We build gantry waterjet machines and sell them to job shops that cut plate. More and more of them want bevelled edges and weld preparations, so we need a five-axis abrasive waterjet cutting head that goes on our existing Z slide. We expect to fit 200 a year.

The jet must lean up to 60 degrees in any direction and follow a closed outline, with at least one full turn each way from the middle. Both added axes should reach 300 degrees a second. Our gantry is heavy, so a change of tilt over one point should call for no more than 1 mm of correcting movement.

The head may weigh 20 kg. It must turn inside a circle of 280 mm radius, with its water inlet no more than 670 mm above the work. Some slides take four M6 screws on 83 x 29 mm. Others take four M8, the upper pair 102 mm apart and the lower pair 50 mm apart, 54 mm below.

The pump gives 400 MPa, and everything wetted must be rated for 415 MPa. Supply is 1/4 inch high-pressure tube with 9/16-18 glands. The orifice is 0.33 mm, and the jet pushes back with 50 N. Mixing tubes are 76.2 mm long and 6.35 or 7.14 mm across, and the abrasive hose has a 6.35 mm bore. Operators must be able to change an orifice without setting up the head again.

The cabinet offers 220 V and 500 W for the two axes. The head works in wet garnet dust and is hosed down, so we ask for IP65.

This is a premium product: accuracy and running time count for more than price. We have our own machining, grinding, sheet metal and welding, and regular suppliers for castings, forgings, mouldings, extrusions, heat treatment, plating and paint.

# The design

**Tilting about the point being cut**

The 1 mm limit on gantry correction decides the layout. A horizontal tilt axis above the mixing tube would sit at least 79 mm over the work. A 60 degree lean would then shift the jet by 79 x sin 60 = 68 mm, and the gantry would have to chase it at about 0.4 m/s. Instead I make both axes meet on the work. C is vertical and A leans 45 degrees from it. The mixing tube's tip stands 5 mm short of their crossing.

The tilt follows sin(tilt/2) = sin 45 x sin(A/2), so 60 degrees of tilt takes 90 degrees of A. I give A 108 degrees each way, which tilts the jet 70. With a 30 degree lean, 60 degrees would be the absolute limit, reached only after half a turn. With a 60 degree lean, the bracket's hub would pass 26 mm above the work instead of 54.

**What the jet and the weight load**

The orifice passes about 3.2 litres a minute at 894 m/s: 0.053 kg/s x 894 = 48 N. The reaction passes through both axes, so it loads the bearings and not the motors. At 60 degrees of tilt, C's bearing, about 310 mm up, sees 50 x sin 60 x 0.31 = 13 N m. The hanging arm adds an estimated 8 N m. A's bearing, about 160 mm up its axis, sees 50 x sin 45 x 0.16 = 6 N m. Crossed roller bearings inside the reducers take these moments. Their ratings must be confirmed with the supplier.

**Motors beside open bores**

Water needs the middle of both axes, and wiring that of C. A motor on the axis would block it, so each motor stands alongside and drives a hollow 50 to 1 strain-wave reducer through a 1 to 1 toothed belt. At 3,000 rpm the output turns at 360 degrees a second.

C has a 400 W, 1.27 N m motor. Through 50 to 1 at 70 % it could give 44 N m continuously, but the reducer sets the rating: 25 N m, and 56 at peak. Reaching full speed in 0.1 s needs about 15 N m, an estimate to be tested. A has a 100 W, 0.32 N m motor that could give 11 N m. Its reducer is rated at 5.4 N m and 18 at peak, against an estimated need of 4. The drives cap both axes at the rated torques. At the C reducer's peak, which a crash may still bring, the four M5 screws between hub and arm, on a 35 mm radius, share 56 / 0.035 = 1,600 N, or 400 N each.

Both motors have brakes and absolute encoders. If the count is lost, C finds a switch and A creeps to a pin at 112 degrees with its torque capped. As the switch answers on each of C's three turns, the operator must first unwind the abrasive hose.

**415 MPa across two turning joints**

A coil of tube could replace the swivel on C. One turn each way at 150 MPa of alternating stress needs 190,000 x 3.2 x 6.28 / 150, about 25 m of tube. I use two bought swivels and two rigid bent tubes.

The tube is 6.35 mm with a 2.1 mm wall. In cold-worked 316 of 690 MPa yield, it goes plastic right through at 1.155 x 690 x ln(6.35/2.15) = 860 MPa. Annealed 316, at about 240 MPa, would give way at 300. The 16 mm bends thin the outer wall to about 1.75 mm, which still leaves 770 MPa. Each tube is proved at 5,200 bar.

The angle swivel's seal friction, estimated at 2 N m, reverses with A. Carried by the long tube alone, it would give 2,000 / 24.8 = 81 MPa of alternating bending. A small stay therefore ties this swivel to the A cover. The short tube still carries this friction, and the long tube that of C's swivel; both tubes' fatigue life, with the pressure cycles, must be worked out before release.

**Changing an orifice without losing the tip**

The head body is clamped in the bracket on a 22 mm pilot, up against a shoulder, so it returns to the same place. The inlet block screws in from above and presses a loose nozzle tube onto the orifice. Tightening to 50 N m gives about 21 kN, or 660 MPa on the tube's lands. Water pressure takes off 5 kN and leaves 500 MPa to seal 415. Friction may cost a quarter of the preload and leave only 340, so the tightening must be set by measured preload. Block, tube and body are 17-4 PH aged to 860 MPa yield. Weep holes in block and body drain a leak before it can load the threads.

**Wires through a turning hub**

A clock-spring cable would manage one turn but would add another limit to C. A slip ring of 20 mm bore leaves C electrically endless. It sits on a steel sleeve of 17 mm bore. Inside that, an 8 mm sheath keeps the pressure tube apart from the wiring. This leaves 4.5 mm beside the sheath for 4.2 mm looms. Connectors are mated in the hub's hollow, so the slip ring comes off without cutting a lead. Two conduits on the lid carry power and signals apart.

**Keeping garnet out**

Lip seals run on ground, hard-chromed lands, with narrow gaps in front of the two large ones. Gaskets, O-rings and a sealed rear cap close the rest. The sheath is open at both ends, so a leak runs out under the arm, where it shows.

**Two hundred a year from billet**

Case, covers, arm and bracket are milled from 6061-T6 and painted. A casting would save chips, but the reducer seats, seal bores and threads would need nearly the same set-ups, and 200 a year is little to carry patterns. Round housings, hubs and head parts are turned. Gaskets and the bracket's shim are cut from sheet, and the splash guard is moulded in silicone. Motors, reducers, belts, seals, swivels, couplings, slip ring, collision sensor and carbide parts are bought.

**Assembly and service**

The C reducer, housing, hub, drive and slip ring go into the case first. The A drive and the long tube are built into the arm, which is screwed to the C hub before the cutting head can block the driver. A shim between the A hub and the bracket is then picked with a gauge pin so that the jet meets the crossing of the axes. The cutting head, the short tube and the angle swivel follow, then the A cover with its stay. The stay is screwed to the swivel only after the glands are tight, so that it strains neither tube. The C cover closes before the top swivel, its clamp and the motor lid go on. For an orifice change, the abrasive hose is pulled off, the pinch screw slackened, the block held by its flats and the body unscrewed.

**Check against the brief**

- Tilt of 60 degrees: met, with 70 available. At 60 the tip clears flat work by 1.2 mm, but at 70 by only 0.3, so for cuts steeper than 60 the machine lifts the head 1 mm. The splash guard touches flat plate from about 13 degrees and must come off for steeper bevels. Garnet then flies free, so I allow the head only on machines with a splash wall round the table, its gates interlocked with pump and axes. Whether the buyer's machines have one is not yet known.
- One turn each way: met, with 540 degrees. The outside abrasive hose sets the limit; its route and slack are not in the model yet and must be laid out.
- 300 degrees a second: met on speed, at 360. Acceleration is to be tested.
- Correction within 1 mm: met by layout up to 60 degrees, where it is zero, still to be tested; the shim and measured controller offsets deal with what remains. A tip 3 mm from the crossing would clear flat work by only 0.2 mm at 60 degrees, and uneven plate would call for a lift of 1 mm. Staying on the point would then take 1 / cos 60 = 2 mm along the jet, and swinging to the opposite lean 2 x tan 60 = 3.5 mm across. From 5 mm the tip clears the plate by 5 x cos 60 - 1.5 x sin 60 = 1.2 mm with no lift. The cut from 5 mm is to be tested.
- Mass: met at an estimated 17.6 kg against 20, to be weighed.
- Turning radius: met at 248 mm against 280. The A cover passes only 2.6 mm below the case, so neither the slide nor the collision sensor's cable may hang below the case inside that circle; the slides are still to be checked for this.
- Water inlet height: met at 593 mm to the port's mouth, 603 with its gland, against 670.
- Both slide patterns: met, M6 on 83 x 29 mm on the case's end, and M8 at 102 and 50 mm, 54 mm apart in height, on a side plate.
- 415 MPa: missed for the two tubes until a maker releases their 16 mm bends, though by calculation they hold a steady pressure; met for the bought swivels, couplings, glands and collars by their rating. The inlet block, the seals round the orifice and the assembled line are to be pressure tested.
- Tube, gland and hose connections: met, with 9/16-18 ports for 1/4 inch tube and a 6.3 mm nipple, barbed to 7, for the 6.35 mm hose.
- Mixing tubes: met for both. The 7.14 mm tube passes through body and nut, but not through the collet for 6.35 mm. A second collet, bored 7.16 mm, is therefore packed with each head; it keeps 0.65 mm of wall at its guide.
- Orifice change: return of the tip is to be tested.
- 220 V and 500 W: met. At the reducers' peaks and full speed the motors would give (56 + 18) x 6.28 / 0.7 = 660 W together. The drives therefore cap both axes at the reducers' rated torques, where the motors give only about 270 W; at an assumed 80 % for motors and drives, that draws 340 W. The rated torques exceed the estimated 15 and 4 N m, but the motors must also speed up their own rotors and pulleys, so full speed may take longer than 0.1 s. The brakes, the home switch and the collision sensor also need 24 V DC from the cabinet, which the buyer has yet to confirm.
- IP65: to be tested.
- Price: not costed.
- Accuracy and running time: not shown; the cut's error must be measured, and the lives of seals and reducers worked out.

Three more weaknesses remain. The tube must come from a maker who allows a 16 mm bend. If none releases it in writing for 415 MPa, the bends must be widened, which may cost turning radius and, as one lies between arm and inlet block, inlet height. The stay cannot take gland-tightening torque, so the A cover comes off before those glands are worked. A crash could break a tube under pressure, so a collision sensor trips the machine's emergency stop, which must halt the gantry and both axes and dump the pressure. It sits on the case, as the slip ring has no way free. It answers to a jolt; whether it trips before a tube breaks, above all in a slow push, is to be tested.

Wider bends are not in the model below. The tube's bend, both tubes' fatigue life and the trial of the collision sensor hold up the head's release.

design.py (build123d, millimetres) builds the pieces and their assembly, and ends with product, the parts list, where each made piece names the folder of its shop programs. Its other words: bodies: what moves as one, the first standing still; joins: how the copies of a body hold; joints: a tree, each at 0 in the pose drawn; couples: gears, screws, belts and cables; cables: drawn only; order: each copy with the way it comes from, and how far; show: about six seconds of the product at work; stands: false if it is held, hung or bolted down; mounted: what a wall, door or bench holds; part_of: the larger machine; in_place: wound, tied or threaded where it sits; yearly: how many are made in a year; spec: the ratings, loads, sizes and flows of such a product; drives: what moves each axis; tools: tool points with their payload; unit: two parts of one bought reducer or screw; tolerances: datums, sizes and fits that matter, by piece. Part 1 of 4:

FILE: design.py
"""Two-axis AC wrist for abrasive waterjet cutting. Both axes meet on the work, just under the tip of the mixing tube."""
import math

from build123d import *


# ---------------------------------------------------------------- axes
# Z_ sizes are heights above the tool point. U_ sizes run from the tool point up the A axis; _V sizes lie across it, toward C.
TOOL_Z = 0.6
STAND_OFF = 5  # from the tool point up to the tip of the mixing tube, which clears the work by 1.2 mm at 60 deg of tilt; beyond, the machine lifts the head 1 mm
A_LEAN = 45  # between the two axes
C_POSE, A_POSE = -3, -20
C_TRAVEL, A_TRAVEL = 540, 108  # each way; 108 deg of A tilts the jet 70 deg, with the splash guard pulled off
A_STOP = 112  # hard stop each way; after a lost turn count the drive creeps up to it, capped at the reducer's rated torque, and finds its zero from there
RATIO = 50  # both reducers; both belts run 1 to 1
SIN, COS = math.sin(math.radians(A_LEAN)), math.cos(math.radians(A_LEAN))

# ---------------------------------------------------------------- standards
PITCH = {3: 0.5, 4: 0.7, 5: 0.8, 6: 1, 8: 1.25}  # ISO metric coarse
CLEAR = {3: 3.4, 4: 4.5, 5: 5.5, 6: 6.6}  # ISO 273 medium
SINK = {3: 6, 4: 8, 5: 9, 6: 11}  # counterbores for ISO 4762
CAP_HEAD = {3: (5.5, 2.5), 4: (7, 3), 5: (8.5, 4), 6: (10, 5)}  # ISO 4762: head, key
WASHER = {4: (4.3, 9, 0.8), 5: (5.3, 10, 1)}  # ISO 7089
LEAD = 0.5  # lead-in chamfer of bores and spigots
SLIP, PRESS = 0.04, 0.05  # off or on the shaft
SLEEVE_PRESS, DOWEL_PRESS, DOWEL_SLIP = 0.035, 0.03, 0.02  # H7/s6; reamed under and over
BEARING_PRESS, BEARING_SHAFT = 0.02, 0.01  # N7, k5
DOWEL_ROOM, DOWEL_FLOAT = 2, 1.5  # under a dowel's end; length of the slot in which a dowel only clocks
CHROME = 0.05  # each land of a lip seal is plunge ground so much under, and hard chromed to size; the lips are packed with waterproof grease
SEAL_ANGLE = 20  # of a shaft's end that enters a lip seal, and of a bore's mouth that an O-ring enters (ISO 3601-2)
SEAL_LEAD = math.tan(math.radians(SEAL_ANGLE))
GASKET_T, GASKET_GAP = 0.5, 0.4  # nitrile sheet, squeezed by a fifth
ORING_GROOVE = {1.5: (1.15, 2), 2: (1.5, 2.7)}  # cord: depth, width; squeezed by a quarter, three quarters full
# The drives' screws, the set screws and all screws of arm and head are set with medium threadlocker; stainless threads get anti-galling paste.
FINE_D, FINE_PITCH = 16, 1.5  # M16 x 1.5 of the cutting head
# 1/4 in high-pressure cone-and-thread joint: 60 deg seat, 1/4-28 left-hand collar, 9/16-18 gland
# The tube is cold-worked, 690 MPa yield: its wall would be plastic right through at 860 MPa, twice the working pressure.
TUBE_STOCK = "high-pressure tube 1/4 x 0.083 in, 316 cold-worked, yield 690 MPa or more, certified for 415 MPa"
PROOF_BAR = 5200  # each tube and the inlet block are plugged and held at this behind a shield, which also leaves the crossing of the bores in compression
TUBE_D, TUBE_WALL = 6.35, 2.1
TUBE_BEND = 16  # centre line, on the bender's 5/8 in die; the cold-worked tube takes no tighter bend
TUBE_TIP, TUBE_CONE, TUBE_THREAD, COLLAR_PITCH = 3.2, 59, 14, -25.4 / 28  # negative: left hand, on tubes, spindles and collars
PORT_D, PORT_PITCH, PORT_DRILL, PORT_DEPTH, PORT_THREAD = 14.29, 25.4 / 18, 12.9, 11, 8.5
SEAT_D, SEAT_ANGLE, WAY_D = 4.6, 60, 2.2
SEAT_L = (SEAT_D - WAY_D) / 2 / math.tan(math.radians(SEAT_ANGLE / 2))
TUBE_IN = PORT_DEPTH + (SEAT_D - TUBE_TIP) / 2 / math.tan(math.radians(SEAT_ANGLE / 2))  # port's mouth to the tube's tip
CONE_L = (TUBE_D - TUBE_TIP) / 2 / math.tan(math.radians(TUBE_CONE / 2))
GLAND_AF, GLAND_HEX, GLAND_NECK, GLAND_IN = 16, 7, 2.5, 6
COLLAR_D, COLLAR_L, COLLAR_BACK = 9.5, 9, 0.5
# HTD 5M belt, 9 wide
BELT_PITCH, BELT_W, BELT_BACK, BELT_LAND = 5, 9, 1.17, 0.57
BELT_TOOTH = [(0.58, 1.94), (1.07, 1.6), (1.44, 0.97), (1.8, 0)]
GROOVE_DEPTH, GROOVE_TOP, GROOVE_BOTTOM, GROOVE_R = 2.16, 3.25, 3.05, 1.48
PULLEY_W, PULLEY_PILOT, PULLEY_WEB = 12, 4, 4
PINION_FACE, PINION_FLANGE, PINION_HUB, PINION_SCREW_UP = 10.3, 1.2, 7, 2.4

C_GEAR = dict(flange=95, flange_t=8, pcd=84, screws=12, body=74, depth=25.5, out_z=19, length=51.5, bore=21, shaft=26,
              out_d=62, out_pcd=46, out_m=4, in_d=34, in_pcd=27.5)  # hollow strain wave unit, size 20
A_GEAR = dict(flange=74, flange_t=7, pcd=64, screws=8, body=54, depth=26, out_z=19, length=52.5, bore=14, shaft=18,
              out_d=45, out_pcd=34, out_m=3, in_d=27, in_pcd=20.5)  # hollow strain wave unit, size 14
C_MOTOR = dict(frame=60, length=126, flange_t=8, pilot=50, pilot_h=3, pcd=70, screws=4, m=5, shaft=14, shaft_l=30, key=5,
               sockets=[(-11, 39), (11, 39)], socket_z=42, way=1)  # 400 W servo, 60 mm frame
A_MOTOR = dict(frame=40, length=95, flange_t=5, pilot=30, pilot_h=2.5, pcd=46, screws=2, m=4, shaft=8, shaft_l=25, key=3,
               sockets=[(29, -11), (29, 11)], socket_z=72, way=-1)  # 100 W servo, 40 mm frame
C_TEETH, C_OFFSET = 30, 70  # pulleys; motor from the axis
A_TEETH, A_OFFSET = 24, 75
C_SEAL, A_SEAL, CAP_SEAL, SHEATH_SEAL = (80, 100, 10), (45, 55, 7), (12, 22, 7), (8, 22, 7)  # shaft, bore, width
BEARING = (20, 32, 7)  # 6804
SOCKET_W, SOCKET_H, PLUG_M, PLUG_D, PLUG_L, PLUG_IN = 14, 16, 12, 16, 46, 7  # M12 x 1 circular connectors, slim
RING_D, RING_L, RING_COLLAR_D, RING_COLLAR_L, RING_BARREL, RING_SCREW_Z = 69, 48, 32, 13.5, 30, 4  # slip ring; its bore takes the C sleeve
RING_FORK_R, RING_FORK_W, RING_FORK_T, RING_FORK_PLAY, RING_CAP = 43, 14, 2.5, 0.5, 1.5  # its stator rides on its own bearings, and a pin keeps it from turning
RING_H = RING_COLLAR_L + RING_L + RING_CAP + 2 * LEAD
POWER_LINK, SIGNAL_LINK, SWITCH_LINK = (13, 7, 25), (10, 5.5, 18), (8, 4.5, 16)  # wire-to-wire connectors, mated: width, thickness, length
SPACER_D, SPACER_BORE, SPACER_L = 8, 4.3, 20
SWITCH_W, SWITCH_L, SWITCH_H, SWITCH_Y, SWITCH_SCREWS = 16, 28, 10, 23.5, [(0, 34), (0, 47)]  # home switch
CLIP_D, CLIP_W, CLIP_T, CLIP_BEND, CLIP_HOLE, CLIP_SCREW, CLIP_END, CLIP_LEGS = 10, 10, 1.2, 1, 4.4, 13, 18, 2.6  # P-clip
LUG_D, LUG_HOLE, LUG_T, LUG_NECK, LUG_BARREL, LUG_BARREL_L, LUG_SLEEVE, LUG_L = 8, 4.3, 0.75, 7, 3.3, 4.8, 4.3, 17  # M4 ring terminal
LOCK_WASHER = (4.1, 7.6, 0.9)  # DIN 127 B
CIRCLIP_T, CIRCLIP_B, CIRCLIP_LUG, CIRCLIP_HOLE, CIRCLIP_GAP = 1.75, 4.3, 6.2, 2.5, 7  # DIN 472, 45
CIRCLIP_BORE, CIRCLIP_GROOVE, CIRCLIP_SLOT, CIRCLIP_EDGE = 45, 47.5, 1.85, 4

# ---------------------------------------------------------------- fixed link
Z_CASE, CASE_H, CASE_X0, CASE_X1, CASE_W, CASE_R = 320, 47, -120, 67, 134, 22
CASE_RECESS_D, CASE_RECESS = 108, 2  # centres the housing and seats the reducer
CASE_FLOOR, CASE_ROOM_D, BAY_X0, BAY_W, BAY_R, WELL_X1, WELL_FLOOR = 27, 82, -104, 68, 12, -46, 18
MOUNT_HOLES = [(y, z) for y in (-37, 46) for z in (9, 38)]  # M6, for the machine's Z slide; the pattern lies toward the mounting plate
PAD_RIM, PAD_Z, PAD_T = 4.5, 1.5, 1  # the pad round them, whose edges are the shoulders that square the head on the slide
RIM_SCREWS = [(x, y) for x in (CASE_X0 + 12, CASE_X1 - 12) for y in (-56, 56)]
CRASH_X, CRASH_Z, CRASH_L, CRASH_W, CRASH_H, CRASH_R, CRASH_SCREWS = -70, 24, 40, 20, 12, 3, [(-15, 0), (15, 0)]  # collision sensor, on the case's free side
BLOCK_X0, BLOCK_X1, BLOCK_H, BLOCK_T, BLOCK_CHAMFER, BLOCK_SINK = -82, 62, 80, 20, 2, 7
BLOCK_RELIEF = 1  # the cover lifts off past the plate
C_EARTH, A_EARTH, CLIP_AT = (47, 0), (112, -31), (-19, 37)  # earth screws in case and arm; the leads' clip on the bridge
BLOCK_SCREWS = [(x, z) for x in (-66, 36) for z in (12, 36)]  # far pair
BLOCK_THREADS = [(-66, 66), (36, 66), (-40, 12), (10, 12)]  # M8
BLOCK_DOWELS, SLIDE_DOWELS = ([(x, z) for x in (20, -50)] for z in (24, 66))  # to the case, in a hole and a slot; for the machine's dowels
COVER_DOWELS = [(CASE_X1 - 6, 0), (CASE_X0 + 6, 0)]  # in a hole and a slot
COVER_H, RIM_H, HOOD_X0, HOOD_X1, HOOD_W, HOOD_R = 100, 28, -113, 59, 122, 32
COVER_WALL, COVER_TOP, WINDOW_W, WINDOW_L = 4, 17, 70, 108  # the top is thick enough for blind threads
COVER_THREAD, DOME_D, DOME_TOP, COVER_BORE = 10, 64, 9, 10  # room for the slip ring's leads
LID_L, LID_W, LID_R, LID_H, LID_TOP = 83, 120, 30, 48, 7
LID_SCREWS = [(x, y) for x in (-35, 35) for y in (-38, 38)]
LID_PORTS = [(-16, 36), (16, 36)]  # power, signals
Z_COVER = Z_CASE + CASE_H + GASKET_GAP
Z_POST = Z_COVER + COVER_H
Z_LID = Z_POST + GASKET_GAP
POST_W, POST_H, POST_Y, POST_T, CLAMP_H, CLAMP_GAP, CLAMP_T, CLAMP_SCREW_X = 52, 107, 19, 12, 14, 1, 19, 21
FOOT_Y, FOOT_H, FOOT_SCREWS = 50, 12, [(-15, 41), (15, 41)]
Z_CLAMP = Z_POST + POST_H - CLAMP_H
Z_HOUSING, HOUSING_D, HOUSING_CHAMFER, FLANGE_D, FLANGE_T, FLANGE_PCD, FLANGE_START = 252, 110, 5, 132, 15, 121, 15
HOUSING_H = Z_CASE - GASKET_GAP - Z_HOUSING
HOUSING_LIP, LABYRINTH = 28, 0.5  # narrow gap under the lip seal
TAB_X, TAB_L, TAB_W, TAB_H, TAB_CHAMFER, TAB_Z, TAB_SCREW_Y, TAB_SCREW_Z, TAB_SINK = 54, 15, 18, 17, 6.5, 7.5, 4.5, 5, 4
TAB_PLAY = 0.2  # above and below the tab in its flat, for scatter and paint
Z_C_SEAT = Z_CASE + CASE_RECESS
Z_C_OUT = Z_C_SEAT - C_GEAR["out_z"]
Z_C_BELT = Z_C_OUT - 1 + C_GEAR["length"] - PULLEY_PILOT + PULLEY_W / 2
C_PLATE = dict(length=64, width=102, t=8, r=10, slots=(23, 41), m=5, travel=4)
A_PLATE = dict(length=50, width=72, t=6, r=6, slots=(16, 30.5), m=4, travel=3)
BRIDGE_L, BRIDGE_W, BRIDGE_T, BRIDGE_R, BRIDGE_BORE = 50, 110, 10, 8, 28
BRIDGE_SCREWS = [(x, y) for x in (-17, 17) for y in (-46, 46)]
Z_BRIDGE = Z_CASE + CASE_H
Z_RING = Z_BRIDGE + BRIDGE_T + 2
RING_PIN, RING_PIN_IN = (5, 30), 8

# ---------------------------------------------------------------- arm
Z_ARM, ARM_T, ARM_W, ARM_HUB_D, ARM_BLEND = 200, 50, 88, 94, 12
U_ARM, SLOPE_T = 167, 51
Z_ARM_TOP, U_ARM_TOP = Z_ARM + ARM_T, U_ARM + SLOPE_T
Z_RUN, RUN_Y = 194, -51  # the long tube, under and beside the arm
C_HUB_PILOT, C_HUB_PILOT_H, C_HUB_BORE, C_HUB_WEB, C_HUB_PCD, C_HUB_THREAD, C_DOWEL = 58, 7, 54, 11, 70, 9, (5, 16)
C_DOWEL_OUT, A_DOWEL_OUT = 5, 4  # less than the pilots, which enter first
C_HUB_H = Z_C_OUT - Z_ARM_TOP
C_SLEEVE_D, C_SLEEVE_BORE, C_SLEEVE_SEAT, C_SLEEVE_STOP = BEARING[0], 17, 7.5, 9
C_SLEEVE_L = Z_RING + RING_H - 1 - (Z_C_OUT - C_SLEEVE_STOP)
CHAMBER_D, CHAMBER_DEPTH, ARM_SINK = 52, 28, 32
GUIDE_D, GUIDE_L, GUIDE_SEAT, GUIDE_SEAT_L, GUIDE_MOUTH = 42, 12, 7.94, 9.5, 39  # the sheath is pressed into its seat, 5/16 in
Z_CIRCLIP = Z_ARM_TOP - CHAMBER_DEPTH - CIRCLIP_EDGE - CIRCLIP_SLOT
Z_GUIDE = Z_CIRCLIP - GUIDE_L
GUIDE_COLLAR_D, GUIDE_COLLAR_L, GUIDE_COLLAR_ROOM = CIRCLIP_BORE - 0.2, 2, 0.3  # the circlip bears on this collar
GUIDE_LEAD, GUIDE_LEAD_R = 1.8, 2  # the O-ring passes the circlip's bore and groove untouched, and is squeezed on this cone, whose edge is rounded
Z_GUIDE_LEAD = Z_CIRCLIP - GUIDE_COLLAR_L - GUIDE_COLLAR_ROOM
SHEATH_D, SHEATH_BORE, SHEATH_LAND, SHEATH_PROUD = SHEATH_SEAL[0], 7, 16, 5  # its mouth stands above what lies on the cover
Z_SHEATH = Z_RUN + TUBE_BEND  # it ends where the long tube begins to bend
GUIDE_FLOOR = Z_SHEATH - Z_GUIDE
GUIDE_HUB_D, GUIDE_H = 16, GUIDE_FLOOR + GUIDE_SEAT_L  # a hub carries the sheath's seat up through the circlip
GUIDE_FLARE = 5  # a 90 deg countersink under the seat clears the bend
SHEATH_L = Z_POST + SHEATH_PROUD - Z_SHEATH
HUB_RING, HOUSING_RING, GUIDE_RING = (C_HUB_PILOT, 1.5), (A_GEAR["flange"], 2), (39, 1.5)  # O-rings: bore, cord
DUCT_D, U_DUCT, DUCT_END = 22, 184, 112  # the A motor's leads pass with their connectors from the cable well to the chamber
TRAY_V0, TRAY_V1, TRAY_W, TRAY_R, TRAY_DEPTH = 45, 104, 74, 6, 5  # the A motor's plate slides in it
BELT_ROOM_D, BELT_ROOM_W, BELT_ROOM_V, BELT_ROOM_R, BELT_FLOOR, WELL_V, ARM_FLOOR = 72, 48, 99, 10, 23.5, 46, 10
CABLE_V0, CABLE_V1, CABLE_R = BELT_ROOM_V + 3, 122, 9  # a wall keeps the leads and their slack from belt and pulley
BOSS_D, BOSS_BLEND = 10, 4.5
CAP_D, CAP_T, CAP_PCD, CAP_BORE, CAP_SINK = 81, 8, 68, 18, 4.2
HOOD_V, A_FOOT_L, A_FOOT_W, A_FOOT_H, A_FOOT_R = 76, 114, 86, 14, 2
A_HOOD_L, A_HOOD_W, A_HOOD_R, A_HOOD_H, A_HOOD_WALL, A_HOOD_TOP = 107, 85, 22, 101, 4, 3.5
A_HOOD_SCREWS = [(x, y) for x in (-52, 52) for y in (-38, 38)]
A_FLANGE_D, U_A_FLANGE, A_BARREL_D, U_A_BARREL, A_NIP = 87, 152, 68, 133.5, 0.3  # the nip lets the housing clamp the reducer
A_SCREW_START = 22.5
A_LIP = 5  # narrow gap in front of the lip seal
STOP_R, STOP_OUT, STOP_W, STOP_DEPTH = 29.5, 3.5, 5, 3  # the bracket's stop pin runs in an arc that opens downward and so drains
U_TRAY = U_ARM_TOP - TRAY_DEPTH
U_A_OUT = U_ARM - A_GEAR["out_z"]
U_A_BELT = U_A_OUT - 1 + A_GEAR["length"] - PULLEY_PILOT + PULLEY_W / 2

# ---------------------------------------------------------------- bracket and cutting head
U_BRACKET, BRACKET_T, BRACKET_HUB_D, BRACKET_W, NECK_V = 110, 22.5, 68, 43, 57
Z_BEAM, BEAM_T, BEAM_X = 131, 22, 17
BRACKET_RECESS, BRACKET_BORE, BRACKET_SINK, SLIT, PINCH_Y, PINCH_SINK = 5, 12, 5, 1.5, 15.5, 6
SHIM_T, SHIM_D = 0.5, 44.4
U_A_HUB = U_BRACKET + BRACKET_T - BRACKET_RECESS + SHIM_T
A_HUB_H, A_HUB_WEB, A_DOWEL = U_A_OUT - U_A_HUB, 6, (4, 12)
A_SLEEVE_D, A_SLEEVE_BORE, A_COLLAR_D, A_COLLAR_L, A_SLEEVE_SINK = CAP_SEAL[0], 7, 13.6, 2, 0.2  # its collar is caught between hub and shim
A_SLEEVE_L = U_ARM_TOP + 2 - U_A_HUB - A_SLEEVE_SINK
INLET_AF, INLET_D, INLET_H, INLET_PORT_Z, INLET_GAP = 30, 35, 23.5, 12, 0.5  # it stands clear of the bracket, and bears on the nozzle tube alone
PORT_PAD_W, PORT_PAD_H, PORT_PAD_R, PORT_Y = 20, 22, 5, 20  # carries the port so far out that 5 mm lie between its seat and the upright bore
WEEP_SPOT_D, WEEP_SPOT_DEPTH = 4, 3  # spot face on which the drill of the block's weep hole starts
STEM_THREAD, STEM_RELIEF, STEM_NOSE, STEM_NOSE_L = 13, 3, 12.5, 1.5
# 50 N m on the body gives 21 kN. Dry, that is 660 MPa on each land of the nozzle tube and 415 MPa on the orifice's ledge, against a yield of 860;
# the water takes 5 kN off, which leaves 500 MPa to seal its 415.
NOZZLE_TUBE_D, NOZZLE_TUBE_LAND, CALM_D = 14.3, 7.5, 4  # the water calms in this bore before the orifice
# The threads of stem and body are timed: both pieces are clocked for milling by a thread gauge that is screwed home on the block's underside or the body's
# upper end. Once they are tight, the abrasive nipple stands opposite the port within 40 deg, where its hose clears the bracket and the short tube.
TIMING_BAND = 0.02  # each way, on the ground lengths that keep this timing: the stem, the nozzle tube and the depth of the orifice's ledge
Z_INLET = Z_BEAM + BEAM_T
Z_BLOCK = Z_INLET + INLET_GAP
MIX_D, MIX_L, MIX_BORE = 6.35, 76.2, 1.02  # standard mixing tube
MIX_CLEAR = 7.3  # body and nut also pass the 7.14 tube, which takes a collet of that bore
CHAMBER_INSERT_D, Z_ORIFICE, ORIFICE_D, ORIFICE_H, JET_D = 9, 102, 12.7, 6, 0.33  # 3.2 litres a minute and 48 N at 400 MPa
ORIFICE_SEAT, ORIFICE_FUNNEL = 0.8, 9  # a long cone leads the orifice down into a short seat, so that it cannot cock
Z_INSERT = STAND_OFF + MIX_L
INSERT_PLAY = 0.1  # the orifice bears on the body, not on the carbide
Z_BODY, Z_BODY_TOP, BODY_AF, BODY_HEX_D, Z_BODY_HEX = 56, Z_INLET - INLET_GAP, 30, 34.4, 112
BODY_PILOT = 22  # the body itself is clamped in the bracket, up against its shoulder, so the tip returns after a change of orifice
BODY_WAIST, BODY_BULGE, BODY_NECK = (25, 101, 109), (33, 86, 92), (22, 71, 80)  # diameter, from, to
BODY_THREAD, BODY_TAP, BODY_RELIEF_D = 12, 17.5, 13.6
Z_FEED, FEED_RISE, FEED_FLAT, FEED_FLAT_W, FEED_M, FEED_THREAD = 90, 25, 15.3, 8, 6, 9.5  # abrasive inlet
NIPPLE_D, NIPPLE_L, NIPPLE_BORE, NIPPLE_FLANGE, NIPPLE_TIP = 6.3, 10, 3.4, 8, 4.6  # for the machine's hose, of 6.35 bore
NIPPLE_BARB, NIPPLE_BARB_L, NIPPLE_AF, NIPPLE_FLANGE_T = 7, 4, 7, 2
COLLET_MOUTH, COLLET_TAPER, Z_COLLET, COLLET_L, COLLET_SLIT, COLLET_GUIDE, COLLET_DRAW = 11, 15, 52, 21.5, 1, 8.5, 1
COLLET_BORE = MIX_D + 0.02  # with the nut loose the mixing tube slides to its stop by hand; the second collet, packed with each head, is bored 7.16, its edges broken 0.1
Z_NUT, NUT_H, NUT_AF, NUT_THREAD, NUT_RIM = 48, 18, 24, 11.5, 1
NUT_NOSE_D, NUT_NOSE_L, BARB_D, BARB_L = 12.5, 10, 13.4, 3  # the splash guard snaps over the barb
GUARD_OUTSIDE = [(13, 47.5), (14, 39), (16.5, 32), (24, 26), (31.5, 18), (34.5, 8)]
GUARD_INSIDE = [(32.5, 8), (29.7, 17), (22.8, 24.3), (14.5, 30), (10, 35)]
GUARD_BORE, Z_BARB = 11.9, Z_NUT - NUT_NOSE_L + BARB_L

# ---------------------------------------------------------------- water line
COUPLING_AF, COUPLING_L, WEEP_D, WEEP_Z = 19, 28, 2, 4.5
Z_COUPLING, U_COUPLING = 493, 236
SWIVEL_NUT_AF, SWIVEL_NUT_H, SWIVEL_CAP_D, SWIVEL_CAP_H, SWIVEL_OUT = 30, 5, 35, 8.5, 15  # coupling to swivel
TOP_SWIVEL_D, TOP_SWIVEL_L, TOP_SWIVEL_AF, TOP_SWIVEL_H, TOP_SWIVEL_NECK, TOP_SWIVEL_HEX = 31, 39, 22, 57, 19, 11
SIDE_SWIVEL_D, SIDE_SWIVEL_L, SIDE_SWIVEL_AF, SIDE_SWIVEL_CORNER, SIDE_SWIVEL_H, SIDE_PORT = 33, 37, 34, 38, 55, 46
SPINDLE_IN, SPINDLE_D = 26, 12
Z_SWIVEL, U_SWIVEL = Z_COUPLING + COUPLING_L + SWIVEL_OUT, U_COUPLING + COUPLING_L + SWIVEL_OUT
U_SIDE_PORT = U_SWIVEL + SIDE_PORT
STAY_L, STAY_W, STAY_R, STAY_SEAT, STAY_PLAY = 30, 18, 3.5, 1, 0.15  # the angle swivel's stay, and its seat in the A cover's end wall
STAY_SCREW_U, STAY_SCREW_Y, STAY_SINK, STAY_THREAD, STAY_TRAVEL = 10, 4.5, 3.4, 6, 2  # two M3 into the cover, and two through slots into the swivel
STAY_WALL, STAY_WALL_H = 11, 18  # under its top the cover's end wall is thick enough for blind threads
STAY_V, U_STAY = HOOD_V - A_HOOD_L / 2 + STAY_SEAT, U_SWIVEL + SIDE_SWIVEL_H - STAY_L / 2
STAY_T = STAY_V - SIDE_SWIVEL_AF / 2
LONG_TUBE = [(0, 0, Z_COUPLING + TUBE_IN), (0, 0, Z_RUN), (0, RUN_Y, Z_RUN), (-U_SIDE_PORT * SIN, RUN_Y, U_SIDE_PORT * COS),
             (-U_SIDE_PORT * SIN, TUBE_IN - SIDE_SWIVEL_AF / 2, U_SIDE_PORT * COS)]
U_RUN, KNEE = 99, (30, 43)
RISE_Y = 56  # leaves a straight on which the gland backs right out of the inlet block
Z_PORT = Z_BLOCK + INLET_PORT_Z
SHORT_TUBE = [(0, 0, U_COUPLING + TUBE_IN), (0, 0, U_RUN), (*KNEE, U_RUN), (Z_PORT * SIN, RISE_Y, Z_PORT * COS),
              (Z_PORT * SIN, PORT_Y - TUBE_IN, Z_PORT * COS)]

# ---------------------------------------------------------------- conduits, coiled and tied as delivered
CONDUIT_D, CONDUIT_ROOT, CONDUIT_BORE, CONDUIT_PITCH = 15.8, 13.6, 12, 4
FITTING_M, FITTING_THREAD, FITTING_AF, FITTING_HEX, FITTING_D, FITTING_H, FITTING_SOCKET = 20, 9, 24, 7, 26, 34, 16  # M20 x 1.5
FITTING_CLAW, LOCKNUT_H, Z_TIE, TIE_W, TIE_T = 0.5, 5, 585, 4.8, 1.3
Z_FITTING = Z_LID + LID_H
POWER_COIL = [(-86, 36, 556), (-79, 34, 585), (-50, 33, 622), (-2, 52, 647), (48, 67, 629), (77, 72, 573), (58, 78, 503), (-2, 81, 467),
              (-61, 76, 491), (-88, 72, 546), (-83, 75, 585), (-53, 81, 623), (-1, 79, 639), (45, 83, 617), (68, 91, 565), (53, 99, 499),
              (-6, 102, 474), (-52, 90, 502), (-72, 66, 551), (-78, 56, 585), (-79, 49, 613)]
SIGNAL_COIL = [(-54, 36, 556), (-48, 39, 585), (-24, 46, 614), (12, 54, 618), (45, 61, 592), (54, 76, 545), (33, 101, 504), (-10, 119, 487),
               (-52, 112, 505), (-71, 93, 552), (-62, 86, 585), (-33, 85, 610), (6, 90, 611), (38, 97, 582), (37, 105, 535), (4, 103, 508),
               (-35, 88, 516), (-54, 68, 554), (-55, 59, 585), (-50, 57, 612)]
POWER_END, SIGNAL_END = (0.15, -0.3, 1), (0.2, 0.05, 1)

UP = (Align.CENTER, Align.CENTER, Align.MIN)
DOWN = (Align.CENTER, Align.CENTER, Align.MAX)
INCLINE = Rot(0, -A_LEAN, 0)  # z up the A axis, x toward C
UPRIGHT = Rot(0, A_LEAN, 0)
FLIP = Rot(180, 0, 0)


# ---------------------------------------------------------------- features
def ring(pcd, count, start=0):
    return [(pcd / 2 * math.cos(a), pcd / 2 * math.sin(a)) for a in (math.radians(start + 360 * k / count) for k in range(count))]


def corners(x, y, about=0):
    return [(about + i * x, j * y) for i in (-1, 1) for j in (-1, 1)]


def on_top(points, z):
    return Locations(*[Pos(x, y, z) for x, y in points])


def underneath(points, z=0):
    return Locations(*[Pos(x, y, z) * FLIP for x, y in points])


def facing(points, way):
    return Locations(*[Plane(p, z_dir=way).location for p in points])


def bore(d, depth):
    Cylinder(d / 2, depth, align=DOWN, mode=Mode.SUBTRACT)


def seat(d, depth, lead=LEAD):
    """A bore with its lead-in."""
    bore(d, depth)
    Cone(d / 2, d / 2 + lead, lead, align=DOWN, mode=Mode.SUBTRACT)


def tapped(m, depth):
    """A blind thread, drilled two pitches deeper."""
    bore(m, depth)
    bore(m - PITCH[m], depth + 2 * PITCH[m])


def sunk(m, sink, depth):
    bore(SINK[m], sink)
    bore(CLEAR[m], depth)


def dowel_slot(dowel, out, place):
    """It runs along x, and only clocks."""
    with BuildSketch(mode=Mode.PRIVATE) as slot:
        SlotCenterToCenter(DOWEL_FLOAT, dowel[0] + DOWEL_SLIP)
    extrude(place * slot.sketch, -out - DOWEL_ROOM, mode=Mode.SUBTRACT)


def dowel_seat(dowel, out):
    bore(dowel[0] - DOWEL_PRESS, dowel[1] - out)


def port():
    """A 9/16-18 high-pressure port with its 60 deg seat."""
    bore(PORT_D, PORT_THREAD)
    bore(PORT_DRILL, PORT_DEPTH)
    with Locations((0, 0, -PORT_DEPTH)):
        Cone(WAY_D / 2, SEAT_D / 2, SEAT_L, align=DOWN, mode=Mode.SUBTRACT)


def slab(x0, x1, width, radius, z=0):
    with BuildSketch(Plane.XY.offset(z), mode=Mode.PRIVATE) as outline:
        with Locations(((x0 + x1) / 2, 0)):
            RectangleRounded(x1 - x0, width, radius)
    return outline.sketch


def stadium(x, z=0):
    with BuildSketch(Plane.XY.offset(z), mode=Mode.PRIVATE) as outline:
        with Locations((x, 0)):
            SlotOverall(WINDOW_L, WINDOW_W, rotation=90)
    return outline.sketch


def hexagon(af, z=0, turn=0):
    with BuildSketch(Plane.XY.offset(z), mode=Mode.PRIVATE) as outline:
        RegularPolygon(af / 2, 6, major_radius=False, rotation=turn)
    return outline.sketch


def half_section(outside, inside=()):
    """Outside and bore of a turned piece, each as (radius, z) from the bottom up."""
    inside = inside or [(0, outside[0][1]), (0, outside[-1][1])]
    with BuildSketch(Plane.XZ, mode=Mode.PRIVATE) as section:
        Polygon(*outside, *inside[::-1], align=None)
    return section.sketch


def shaft_line(d, z0, z1, lead=LEAD):
    """A diameter chamfered at both ends; a negative lead gives a bore."""
    return [(d / 2 - lead, z0), (d / 2, z0 + abs(lead)), (d / 2, z1 - abs(lead)), (d / 2 - lead, z1)]


def seal_nose(d, z, length):
    """The upper end of a shaft that enters a lip seal."""
    return [(d / 2, z - length), (d / 2 - length * SEAL_LEAD, z)]


def stepped(start, *lands):
    """Diameters from the bottom up, each as (diameter, where it ends), with a ramp of 1 mm to the next."""
    starts = [start] + [z + 1 for _, z in lands[:-1]]
    return [(d / 2, z) for (d, end), begin in zip(lands, starts) for z in (begin, end)]


def hexagon_blank(af, z0, z1):
    """What is turned on a hexagon's corners."""
    r, land = af / math.sqrt(3), af / 2 - 0.3
    return [(land, z0), (r + 0.1, z0 + (r + 0.1 - land) * math.tan(math.radians(30))), (r + 0.1, z1 - (r + 0.1 - land) * math.tan(math.radians(30))), (land, z1)]


def chamfered_hexagon(af, z0, z1, turn=0):
    with BuildPart(mode=Mode.PRIVATE) as nut:
        extrude(hexagon(af, z0, turn), z1 - z0)
        revolve(half_section(hexagon_blank(af, z0, z1)), Axis.Z, mode=Mode.INTERSECT)
    return nut.part


def pulley_od(teeth):
    return teeth * BELT_PITCH / math.pi - 2 * BELT_LAND


def toothed(teeth, z):
    with BuildSketch(mode=Mode.PRIVATE) as groove:
        Polygon((0.3, GROOVE_TOP / 2), (-GROOVE_DEPTH, GROOVE_BOTTOM / 2), (-GROOVE_DEPTH, -GROOVE_BOTTOM / 2), (0.3, -GROOVE_TOP / 2), align=None)
        fillet(groove.vertices().sort_by(Axis.X)[:2], GROOVE_R)
    with BuildSketch(Plane.XY.offset(z), mode=Mode.PRIVATE) as wheel:
        Circle(pulley_od(teeth) / 2)
        with PolarLocations(pulley_od(teeth) / 2, teeth):
            add(groove.sketch, mode=Mode.SUBTRACT)
    return wheel.sketch


# ---------------------------------------------------------------- fixed link: made pieces
FLANGE_SCREWS = ring(FLANGE_PCD, 6, FLANGE_START)
C_GEAR_SCREWS = ring(C_GEAR["pcd"], C_GEAR["screws"])
C_PLATE_SCREWS = corners(*C_PLATE["slots"], -C_OFFSET)
RING_PIN_AT = (0, -RING_FORK_R)
PAD_Y0, PAD_Y1 = MOUNT_HOLES[0][0] - PAD_RIM, MOUNT_HOLES[-1][0] + PAD_RIM
COVER_LID_SCREWS = [(x - C_OFFSET, y) for x, y in LID_SCREWS]
THREAD = {3: 9, 4: 12, 5: 13, 6: 14}  # depth of blind threads in the large aluminium pieces


def make_c_case():
    with BuildPart() as case:
        extrude(slab(CASE_X0, CASE_X1, CASE_W, CASE_R), CASE_H)
        extrude(slab(BAY_X0, 0, BAY_W, BAY_R, CASE_FLOOR), CASE_H, mode=Mode.SUBTRACT)  # belt room
        extrude(slab(BAY_X0, WELL_X1, BAY_W, BAY_R, WELL_FLOOR), CASE_H, mode=Mode.SUBTRACT)
        with Locations((0, 0, CASE_H)):
            bore(CASE_ROOM_D, CASE_H - CASE_FLOOR)
        with underneath([(0, 0)]):
            seat(CASE_RECESS_D, CASE_RECESS)
        with underneath([(0, 0)], CASE_RECESS):
            seat(C_GEAR["body"], CASE_FLOOR)  # H7 for the reducer
        with underneath(C_GEAR_SCREWS, CASE_RECESS):
            tapped(3, THREAD[3])
        with underneath(FLANGE_SCREWS):
            tapped(5, THREAD[5])
        with on_top(RIM_SCREWS + C_PLATE_SCREWS + BRIDGE_SCREWS, CASE_H):
            tapped(5, THREAD[5])
        with on_top([C_EARTH], CASE_H):
            tapped(4, THREAD[4])
        with on_top(COVER_DOWELS, CASE_H):
            dowel_seat(A_DOWEL, A_DOWEL_OUT)
        with BuildSketch(Plane.YZ.offset(CASE_X0)):  # relief round the mounting pad
            Rectangle(CASE_W, CASE_H, align=(Align.CENTER, Align.MIN))
            with Locations((PAD_Y0, PAD_Z)):
                Rectangle(PAD_Y1 - PAD_Y0, CASE_H, align=Align.MIN, mode=Mode.SUBTRACT)
        extrude(amount=PAD_T, mode=Mode.SUBTRACT)
        with facing([(CASE_X0, y, z) for y, z in MOUNT_HOLES], (-1, 0, 0)):
            tapped(6, THREAD[6])
        with facing([(CRASH_X + x, -CASE_W / 2, CRASH_Z + z) for x, z in CRASH_SCREWS], (0, -1, 0)):
            tapped(4, THREAD[4])
        with facing([(x, CASE_W / 2, z) for x, z in BLOCK_SCREWS], (0, 1, 0)):
            tapped(6, THREAD[6])
        with facing([(x, CASE_W / 2, z) for x, z in BLOCK_DOWELS], (0, 1, 0)):
            dowel_seat(C_DOWEL, C_DOWEL_OUT)
    return case.part


def make_mounting_plate():
    with BuildPart() as plate:
        with BuildSketch() as outline:
            with Locations((BLOCK_X0, 0)):
                Rectangle(BLOCK_X1 - BLOCK_X0, BLOCK_H, align=Align.MIN)
            chamfer(outline.vertices(), BLOCK_CHAMFER)
        extrude(amount=BLOCK_T)
        with Locations((BLOCK_X0, CASE_H, BLOCK_T - BLOCK_RELIEF)):
            Box(BLOCK_X1 - BLOCK_X0, BLOCK_H, BLOCK_RELIEF, align=Align.MIN, mode=Mode.SUBTRACT)
        with underneath(BLOCK_SCREWS):
            sunk(6, BLOCK_SINK, BLOCK_T)
        with underneath(BLOCK_THREADS):
            bore(8, BLOCK_T)
        with underneath(SLIDE_DOWELS):
            bore(C_DOWEL[0], BLOCK_T / 2)
        with on_top(BLOCK_DOWELS[:1], BLOCK_T):
            bore(C_DOWEL[0] + DOWEL_SLIP, C_DOWEL_OUT + DOWEL_ROOM)
        dowel_slot(C_DOWEL, C_DOWEL_OUT, Pos(*BLOCK_DOWELS[1], BLOCK_T))
    return plate.part


def hood_room(z=0):
    return slab(HOOD_X0 + COVER_WALL, HOOD_X1 - COVER_WALL, HOOD_W - 2 * COVER_WALL, HOOD_R - COVER_WALL, z)


def make_c_cover():
    with BuildPart() as cover:
        extrude(slab(CASE_X0, CASE_X1, CASE_W, CASE_R), RIM_H)
        extrude(slab(HOOD_X0, HOOD_X1, HOOD_W, HOOD_R), COVER_H)
        extrude(hood_room(), COVER_H - COVER_TOP, mode=Mode.SUBTRACT)
        extrude(stadium(-C_OFFSET), COVER_H, mode=Mode.SUBTRACT)  # the motor stands up through it
        with underneath([(0, 0)]):
            bore(DOME_D, COVER_H - DOME_TOP)
        with underneath(RIM_SCREWS):
            bore(CLEAR[5], RIM_H)
        with underneath(COVER_DOWELS[:1]):
            bore(A_DOWEL[0] + DOWEL_SLIP, A_DOWEL_OUT + DOWEL_ROOM)
        dowel_slot(A_DOWEL, A_DOWEL_OUT, Pos(*COVER_DOWELS[1]) * FLIP)
        with Locations((0, 0, COVER_H)):
            seat(SHEATH_SEAL[1], SHEATH_SEAL[2])
            bore(COVER_BORE, DOME_TOP)
        with on_top(COVER_LID_SCREWS, COVER_H):
            tapped(4, COVER_THREAD)
        with on_top(FOOT_SCREWS, COVER_H):
            tapped(6, COVER_THREAD)
    return cover.part


def make_motor_lid():
    with BuildPart() as lid:
        extrude(slab(-LID_L / 2, LID_L / 2, LID_W, LID_R), LID_H)
        extrude(stadium(0), LID_H - LID_TOP, mode=Mode.SUBTRACT)
        with on_top(LID_SCREWS, LID_H):
            bore(CLEAR[4], LID_H)
        with on_top(LID_PORTS, LID_H):
            bore(FITTING_M, LID_TOP)
    return lid.part


def gasket(outside, window, holes, m):
    with BuildPart() as sheet:
        extrude(outside, GASKET_T)
        extrude(window, GASKET_T, mode=Mode.SUBTRACT)
        with on_top(holes, GASKET_T):
            bore(CLEAR[m], GASKET_T)
    return sheet.part


def make_case_gasket():
    return gasket(slab(CASE_X0, CASE_X1, CASE_W, CASE_R), hood_room(), RIM_SCREWS + COVER_DOWELS, 5)


def make_lid_gasket():
    return gasket(slab(-LID_L / 2, LID_L / 2, LID_W, LID_R), stadium(0), LID_SCREWS, 4)


def make_housing_gasket():
    return gasket(Circle(FLANGE_D / 2), Circle(CASE_RECESS_D / 2), FLANGE_SCREWS, 5)


def make_swivel_post():
    low = POST_H - CLAMP_H
    with BuildPart() as post:
        with BuildSketch(Plane.YZ):
            Polygon((POST_Y, 0), (FOOT_Y, 0), (FOOT_Y, FOOT_H), (POST_Y + POST_T, FOOT_H), (POST_Y + POST_T, POST_H),
                    (CLAMP_GAP / 2, POST_H), (CLAMP_GAP / 2, low), (POST_Y, low), align=None)
        extrude(amount=POST_W / 2, both=True)
        with Locations((0, 0, POST_H)):
            bore(TOP_SWIVEL_D, CLAMP_H)
        with facing([(x, CLAMP_GAP / 2, low + CLAMP_H / 2) for x in (-CLAMP_SCREW_X, CLAMP_SCREW_X)], (0, -1, 0)):
            tapped(5, THREAD[5])
        with on_top(FOOT_SCREWS, FOOT_H):
            bore(CLEAR[6], FOOT_H)
    return post.part


def make_clamp_cap():
    with BuildPart() as cap:
        with Locations((0, -CLAMP_GAP / 2 - CLAMP_T / 2)):
            Box(POST_W, CLAMP_T, CLAMP_H, align=UP)
        with Locations((0, 0, CLAMP_H)):
            bore(TOP_SWIVEL_D, CLAMP_H)
        with facing([(x, -CLAMP_GAP / 2, CLAMP_H / 2) for x in (-CLAMP_SCREW_X, CLAMP_SCREW_X)], (0, 1, 0)):
            bore(CLEAR[5], CLAMP_T)
    return cap.part


SPIGOT_H = CASE_RECESS + GASKET_GAP  # it bottoms, and so sets the gasket's squeeze
SPIGOT_D = CASE_RECESS_D - 0.2  # the recess is only milled; the lip seal takes up 0.1 off centre
C_HOUSING_OUT = [(HOUSING_D / 2 - HOUSING_CHAMFER, 0), (HOUSING_D / 2, HOUSING_CHAMFER), (HOUSING_D / 2, HOUSING_H - FLANGE_T),
                 *shaft_line(FLANGE_D, HOUSING_H - FLANGE_T, HOUSING_H), (SPIGOT_D / 2, HOUSING_H),
                 *shaft_line(SPIGOT_D, HOUSING_H, HOUSING_H + SPIGOT_H)[2:]]
C_HOUSING_IN = [*shaft_line(C_SEAL[0] + 2 * LABYRINTH, 0, HOUSING_LIP, -LEAD), (C_SEAL[1] / 2, HOUSING_LIP),
                *shaft_line(C_SEAL[1], 0, HOUSING_H + SPIGOT_H, -1)[2:]]
TAB_SCREWS = [(TAB_X, y, TAB_Z + TAB_SCREW_Z) for y in (-TAB_SCREW_Y, TAB_SCREW_Y)]
TAB_THREAD = 6


def make_c_housing():
    with BuildPart() as housing:
        revolve(half_section(C_HOUSING_OUT, C_HOUSING_IN), Axis.Z)
        with on_top(FLANGE_SCREWS, HOUSING_H):
            bore(CLEAR[5], FLANGE_T)
        with Locations((TAB_X, 0, TAB_Z - TAB_PLAY)):  # flat for the tab
            Box(TAB_L, HOUSING_D, TAB_H + 2 * TAB_PLAY, align=(Align.MIN, Align.CENTER, Align.MIN), mode=Mode.SUBTRACT)
        with facing(TAB_SCREWS, (1, 0, 0)):
            tapped(3, TAB_THREAD)
    return housing.part

def make_index_tab():
    with BuildPart() as tab:
        with BuildSketch(Plane.XZ):
            Polygon((0, 0), (TAB_L, 0), (TAB_L, TAB_H - TAB_CHAMFER), (TAB_L - TAB_CHAMFER, TAB_H), (0, TAB_H), align=None)
        extrude(amount=TAB_W / 2, both=True)
        with facing([(TAB_L, y, TAB_SCREW_Z) for y in (-TAB_SCREW_Y, TAB_SCREW_Y)], (1, 0, 0)):
            sunk(3, TAB_SINK, TAB_L)
    return tab.part


def motor_screws(motor):
    return ring(motor["pcd"], motor["screws"], 45)


def motor_plate(plate, motor):
    with BuildPart() as body:
        with BuildSketch():
            RectangleRounded(plate["length"], plate["width"], plate["r"])
            with Locations(corners(*plate["slots"])):  # the plate slides to tension the belt
                SlotCenterToCenter(plate["travel"], CLEAR[plate["m"]], mode=Mode.SUBTRACT)
        extrude(amount=plate["t"])
        with Locations((0, 0, plate["t"])):
            seat(motor["pilot"], plate["t"])
        with on_top(motor_screws(motor), plate["t"]):
            bore(motor["m"], plate["t"])
    return body.part


def make_c_motor_plate():
    return motor_plate(C_PLATE, C_MOTOR)


def make_a_motor_plate():
    return motor_plate(A_PLATE, A_MOTOR)


def make_bearing_bridge():
    with BuildPart() as bridge:
        extrude(slab(-BRIDGE_L / 2, BRIDGE_L / 2, BRIDGE_W, BRIDGE_R), BRIDGE_T)
        with Locations((0, 0, BRIDGE_T)):
            seat(BEARING[1] - BEARING_PRESS, BEARING[2])
            bore(BRIDGE_BORE, BRIDGE_T)
        with on_top(BRIDGE_SCREWS, BRIDGE_T):
            bore(CLEAR[5], BRIDGE_T)
        with on_top(SWITCH_SCREWS, BRIDGE_T):
            bore(3, BRIDGE_T)
        with on_top([CLIP_AT], BRIDGE_T):
            bore(4, BRIDGE_T)
        with on_top([RING_PIN_AT], BRIDGE_T):
            bore(RING_PIN[0] - DOWEL_PRESS, BRIDGE_T)
    return bridge.part


# ---------------------------------------------------------------- drives: made pieces
def pulley_bore(gear):
    web_top = PULLEY_PILOT + PULLEY_WEB
    return [*shaft_line(gear["in_d"], 0, PULLEY_PILOT, -LEAD)[:2], (gear["in_d"] / 2, PULLEY_PILOT), (gear["bore"] / 2, PULLEY_PILOT),
            (gear["bore"] / 2, web_top), (gear["in_d"] / 2, web_top), *shaft_line(gear["in_d"], web_top, PULLEY_W, -LEAD)[2:]]


def driven_pulley(teeth, gear):
    with BuildPart() as pulley:
        extrude(toothed(teeth, 0), PULLEY_W)
        revolve(half_section(pulley_bore(gear)), Axis.Z, mode=Mode.SUBTRACT)
        with on_top(ring(gear["in_pcd"], 6), PULLEY_PILOT + PULLEY_WEB):
            bore(CLEAR[3], PULLEY_WEB)
    return pulley.part


def make_c_pulley():
    return driven_pulley(C_TEETH, C_GEAR)


def make_a_pulley():
    return driven_pulley(A_TEETH, A_GEAR)


HUB_SPIGOT, HUB_RELIEF, HUB_NOSE = 0.8, 1.5, 3  # centres a hub on the reducer's output; clears its input shaft; enters the seal
C_LAND, A_LAND, CAP_LAND, TOP_LAND = (d - 2 * CHROME for d in (C_SEAL[0], A_SEAL[0], CAP_SEAL[0] - SLIP, SHEATH_D))


def hub_spigot(gear, z):
    r = (gear["shaft"] + 5 - SLIP) / 2
    return [(r, z), (r, z + HUB_SPIGOT - 0.3), (r - 0.3, z + HUB_SPIGOT)]


def hub_relief(gear, sleeve, z):
    r = gear["shaft"] / 2 + 1
    return [*shaft_line(sleeve, 0, z - HUB_RELIEF, -LEAD)[2:], (r, z - HUB_RELIEF), (r, z + HUB_SPIGOT)]


C_HUB_OUT = [*shaft_line(C_HUB_PILOT - SLIP, -C_HUB_PILOT_H, 0)[:2], ((C_HUB_PILOT - SLIP) / 2, 0), *shaft_line(C_LAND, 0, C_HUB_H)[:2],
             *seal_nose(C_LAND, C_HUB_H, HUB_NOSE), *hub_spigot(C_GEAR, C_HUB_H)]
C_HUB_IN = [*shaft_line(C_HUB_BORE, -C_HUB_PILOT_H, 0, -LEAD)[:2], (C_HUB_BORE / 2, C_HUB_H - C_HUB_WEB), (C_SLEEVE_BORE / 2, C_HUB_H - C_HUB_WEB),
            (C_SLEEVE_BORE / 2, C_HUB_H - C_SLEEVE_STOP), (C_SLEEVE_D / 2, C_HUB_H - C_SLEEVE_STOP), *hub_relief(C_GEAR, C_SLEEVE_D, C_HUB_H)]
C_OUT_SCREWS, ARM_SCREWS, C_DOWEL_AT = ring(C_GEAR["out_pcd"], 8), ring(C_HUB_PCD, 4, 45), (C_HUB_PCD / 2, 0)


def make_c_hub():
    with BuildPart() as hub:
        revolve(half_section(C_HUB_OUT, C_HUB_IN), Axis.Z)
        with on_top(C_OUT_SCREWS, C_HUB_H):
            bore(CLEAR[4], C_HUB_WEB)
        with underneath(ARM_SCREWS):
            tapped(5, C_HUB_THREAD)
        with underneath([C_DOWEL_AT]):
            dowel_seat(C_DOWEL, C_DOWEL_OUT)
    return hub.part


A_HUB_OUT = [((A_SEAL[0] - SLIP) / 2 - LEAD, 0), *stepped(LEAD, (A_SEAL[0] - SLIP, BRACKET_RECESS), (A_LAND, A_HUB_H))[:-1],  # pilot, seal land
             *seal_nose(A_LAND, A_HUB_H, HUB_NOSE), *hub_spigot(A_GEAR, A_HUB_H)]
A_HUB_IN = [(A_COLLAR_D / 2 + 0.1, 0), (A_COLLAR_D / 2 + 0.1, A_SLEEVE_SINK + A_COLLAR_L), *shaft_line(A_SLEEVE_D, A_SLEEVE_SINK + A_COLLAR_L, A_HUB_H, -0.3)[:2],
            *hub_relief(A_GEAR, A_SLEEVE_D, A_HUB_H)]
A_DOWEL_TURN, A_HUB_THREAD = 67.5, 9
A_OUT_SCREWS, BRACKET_SCREWS, (A_DOWEL_AT,) = ring(A_GEAR["out_pcd"], 8), ring(A_GEAR["out_pcd"], 4, 22.5), ring(A_GEAR["out_pcd"], 1, A_DOWEL_TURN)


def make_a_hub():
    with BuildPart() as hub:
        revolve(half_section(A_HUB_OUT, A_HUB_IN), Axis.Z)
        with underneath(A_OUT_SCREWS):
            sunk(3, A_HUB_H - A_HUB_WEB, A_HUB_H)
        with underneath(BRACKET_SCREWS):
            tapped(4, A_HUB_THREAD)
        with underneath([A_DOWEL_AT]):
            dowel_seat(A_DOWEL, A_DOWEL_OUT)
    return hub.part


C_SLEEVE_OUT = [((C_SLEEVE_D + SLEEVE_PRESS) / 2 - LEAD, 0),  # seats for hub, bearing and slip ring
                *stepped(LEAD, (C_SLEEVE_D + SLEEVE_PRESS, C_SLEEVE_SEAT), (C_SLEEVE_D + BEARING_SHAFT, C_SLEEVE_L - RING_H - 0.5), (C_SLEEVE_D - SLIP, C_SLEEVE_L - LEAD)),
                ((C_SLEEVE_D - SLIP) / 2 - LEAD, C_SLEEVE_L)]
A_SLEEVE_OUT = [*shaft_line(A_COLLAR_D, 0, A_COLLAR_L, 0.3)[:2], (A_COLLAR_D / 2, A_COLLAR_L),  # collar, seat for the hub, seal land
                *stepped(A_COLLAR_L, (A_SLEEVE_D + SLEEVE_PRESS, A_HUB_H - A_SLEEVE_SINK - HUB_RELIEF), (CAP_LAND, A_SLEEVE_L))[:-1],
                *seal_nose(CAP_LAND, A_SLEEVE_L, 2)]
C_SLEEVE_IN, A_SLEEVE_IN = shaft_line(C_SLEEVE_BORE, 0, C_SLEEVE_L, -LEAD), shaft_line(A_SLEEVE_BORE, 0, A_SLEEVE_L, -LEAD)


def make_c_sleeve():
    with BuildPart() as sleeve:
        revolve(half_section(C_SLEEVE_OUT, C_SLEEVE_IN), Axis.Z)
    return sleeve.part


def make_a_sleeve():
    with BuildPart() as sleeve:
        revolve(half_section(A_SLEEVE_OUT, A_SLEEVE_IN), Axis.Z)
    return sleeve.part


# ---------------------------------------------------------------- arm: made pieces
A_GEAR_SCREWS, CAP_SCREWS = ring(A_GEAR["pcd"], A_GEAR["screws"], A_SCREW_START), ring(CAP_PCD, 4)
A_PLATE_SCREWS, ARM_HOOD_SCREWS = corners(*A_PLATE["slots"], A_OFFSET), [(x + HOOD_V, y) for x, y in A_HOOD_SCREWS]
C_IN_ARM = Pos(0, 0, -U_ARM) * UPRIGHT  # the C axis's frame, seen from the arm's inner face on A
KNEE_V, CREST_V = (Z_ARM - U_ARM * COS) / SIN, (Z_ARM_TOP - U_ARM_TOP * COS) / SIN  # the creases of the crank
HUB_RING_DEPTH, HUB_RING_D, PILOT_LEAD = ORING_GROOVE[HUB_RING[1]][0], C_HUB_PILOT + 2 * ORING_GROOVE[HUB_RING[1]][1], 0.3


def make_arm():
    def side(x, z):
        p = (C_IN_ARM * Pos(x, 0, z)).position
        return p.X, p.Z

    with BuildPart() as arm:
        with BuildSketch(Plane.XZ):
            Polygon((0, 0), (KNEE_V, 0), side(0, Z_ARM), side(0, Z_ARM_TOP), (CREST_V, SLOPE_T), (0, SLOPE_T), align=None)
        extrude(amount=ARM_W / 2, both=True)
        Cylinder(ARM_W / 2, SLOPE_T, align=UP)
        with BuildSketch(Plane(C_IN_ARM * Pos(0, 0, Z_ARM))) as hub:
            Circle(ARM_HUB_D / 2)
            Rectangle(ARM_HUB_D / 3, ARM_W, align=(Align.MAX, Align.CENTER))
            fillet(hub.vertices().filter_by(lambda v: -ARM_HUB_D / 4 < v.X < 0), ARM_BLEND)
            with Locations((-ARM_HUB_D / 3, 0)):
                Rectangle(ARM_HUB_D, ARM_HUB_D, align=(Align.MAX, Align.CENTER), mode=Mode.SUBTRACT)
        extrude(amount=ARM_T)
        with BuildSketch(Plane.XY.offset(BELT_FLOOR)) as room:  # belt room, with bosses for the cap's screws
            Circle(BELT_ROOM_D / 2)
            add(slab(0, BELT_ROOM_V, BELT_ROOM_W, BELT_ROOM_R))
            with Locations(CAP_SCREWS):
                Circle(BOSS_D / 2, mode=Mode.SUBTRACT)
            fillet(room.vertices().filter_by(lambda v: abs(math.hypot(v.X, v.Y) - BELT_ROOM_D / 2) < 0.01 and v.X < BOSS_D), BOSS_BLEND)
        extrude(amount=SLOPE_T, mode=Mode.SUBTRACT)
        extrude(slab(WELL_V, BELT_ROOM_V, BELT_ROOM_W, BELT_ROOM_R, ARM_FLOOR), SLOPE_T, mode=Mode.SUBTRACT)
        extrude(slab(CABLE_V0, CABLE_V1, BELT_ROOM_W, CABLE_R, ARM_FLOOR), SLOPE_T, mode=Mode.SUBTRACT)
        extrude(slab(TRAY_V0, TRAY_V1, TRAY_W, TRAY_R, SLOPE_T - TRAY_DEPTH), TRAY_DEPTH, mode=Mode.SUBTRACT)
        with Locations((0, 0, SLOPE_T)):
            bore(CAP_D, CAP_T)
        with underneath([(0, 0)]):
            seat(A_GEAR["body"], BELT_FLOOR)  # H7 for the reducer
        with underneath(A_GEAR_SCREWS):
            bore(CLEAR[3], BELT_FLOOR)
        with on_top(CAP_SCREWS, SLOPE_T - CAP_T):
            tapped(4, THREAD[4])
        with on_top(A_PLATE_SCREWS, SLOPE_T - TRAY_DEPTH):
            tapped(4, THREAD[4])
        with on_top([*ARM_HOOD_SCREWS, A_EARTH], SLOPE_T):
            tapped(4, THREAD[4])
        with Locations(C_IN_ARM):
            with Locations((0, 0, Z_ARM_TOP)):
                bore(HUB_RING_D, HUB_RING_DEPTH)
                bore(CHAMBER_D, CHAMBER_DEPTH)
                bore(GUIDE_MOUTH, ARM_T)
            with Locations((0, 0, Z_ARM_TOP - HUB_RING_DEPTH)):
                seat(C_HUB_PILOT, C_HUB_PILOT_H + LEAD - HUB_RING_DEPTH, PILOT_LEAD)
            with Locations((0, 0, Z_ARM_TOP - CHAMBER_DEPTH)):
                seat(CIRCLIP_BORE, Z_ARM_TOP - CHAMBER_DEPTH - Z_GUIDE_LEAD)
            with Locations((0, 0, Z_GUIDE_LEAD)):
                bore(GUIDE_D, Z_GUIDE_LEAD - Z_GUIDE)
                Cone(GUIDE_D / 2, GUIDE_D / 2 + GUIDE_LEAD * SEAL_LEAD, GUIDE_LEAD, align=DOWN, mode=Mode.SUBTRACT)
            with Locations((0, 0, Z_CIRCLIP + CIRCLIP_SLOT)):
                bore(CIRCLIP_GROOVE, CIRCLIP_SLOT)
            with underneath(ARM_SCREWS, Z_ARM):
                sunk(5, ARM_SINK, ARM_T)
        dowel_slot(C_DOWEL, C_DOWEL_OUT, C_IN_ARM * Pos(*C_DOWEL_AT, Z_ARM_TOP))
        with facing([(DUCT_END, 0, U_DUCT - U_ARM)], (-1, 0, 0)):
            bore(DUCT_D, ARM_HUB_D)
    return arm.part


GUIDE_OUT = [*shaft_line(GUIDE_D - 2 * PRESS, 0, GUIDE_L)[:2], (GUIDE_D / 2 - PRESS, GUIDE_L - GUIDE_COLLAR_L), *shaft_line(GUIDE_COLLAR_D, GUIDE_L - GUIDE_COLLAR_L, GUIDE_L, 0.3),
             (GUIDE_HUB_D / 2, GUIDE_L), *shaft_line(GUIDE_HUB_D, GUIDE_L, GUIDE_H)[2:]]
GUIDE_IN = [*shaft_line(SHEATH_BORE, 0, GUIDE_H, -GUIDE_FLARE)[:2], (SHEATH_BORE / 2, GUIDE_FLOOR), (GUIDE_SEAT / 2, GUIDE_FLOOR), *shaft_line(GUIDE_SEAT, 0, GUIDE_H, -LEAD)[2:]]
GUIDE_GROOVE_DEPTH, GUIDE_GROOVE_W = ORING_GROOVE[GUIDE_RING[1]]
GUIDE_ROOT = GUIDE_D - 2 * GUIDE_GROOVE_DEPTH


def make_tube_guide():
    """Centres the sheath and the long tube on C and, with its O-ring, seals the arm's underside."""
    with BuildPart() as guide:
        revolve(half_section(GUIDE_OUT, GUIDE_IN), Axis.Z)
        with BuildSketch(Plane.XY.offset(GUIDE_L / 2)):
            Circle(GUIDE_D)
            Circle(GUIDE_ROOT / 2, mode=Mode.SUBTRACT)
        extrude(amount=GUIDE_GROOVE_W / 2, both=True, mode=Mode.SUBTRACT)
    return guide.part


SHEATH_OUT = [*stepped(0, (SHEATH_D, SHEATH_L - SHEATH_LAND - 1), (TOP_LAND, SHEATH_L))[:-1], *seal_nose(TOP_LAND, SHEATH_L, 0.7)]
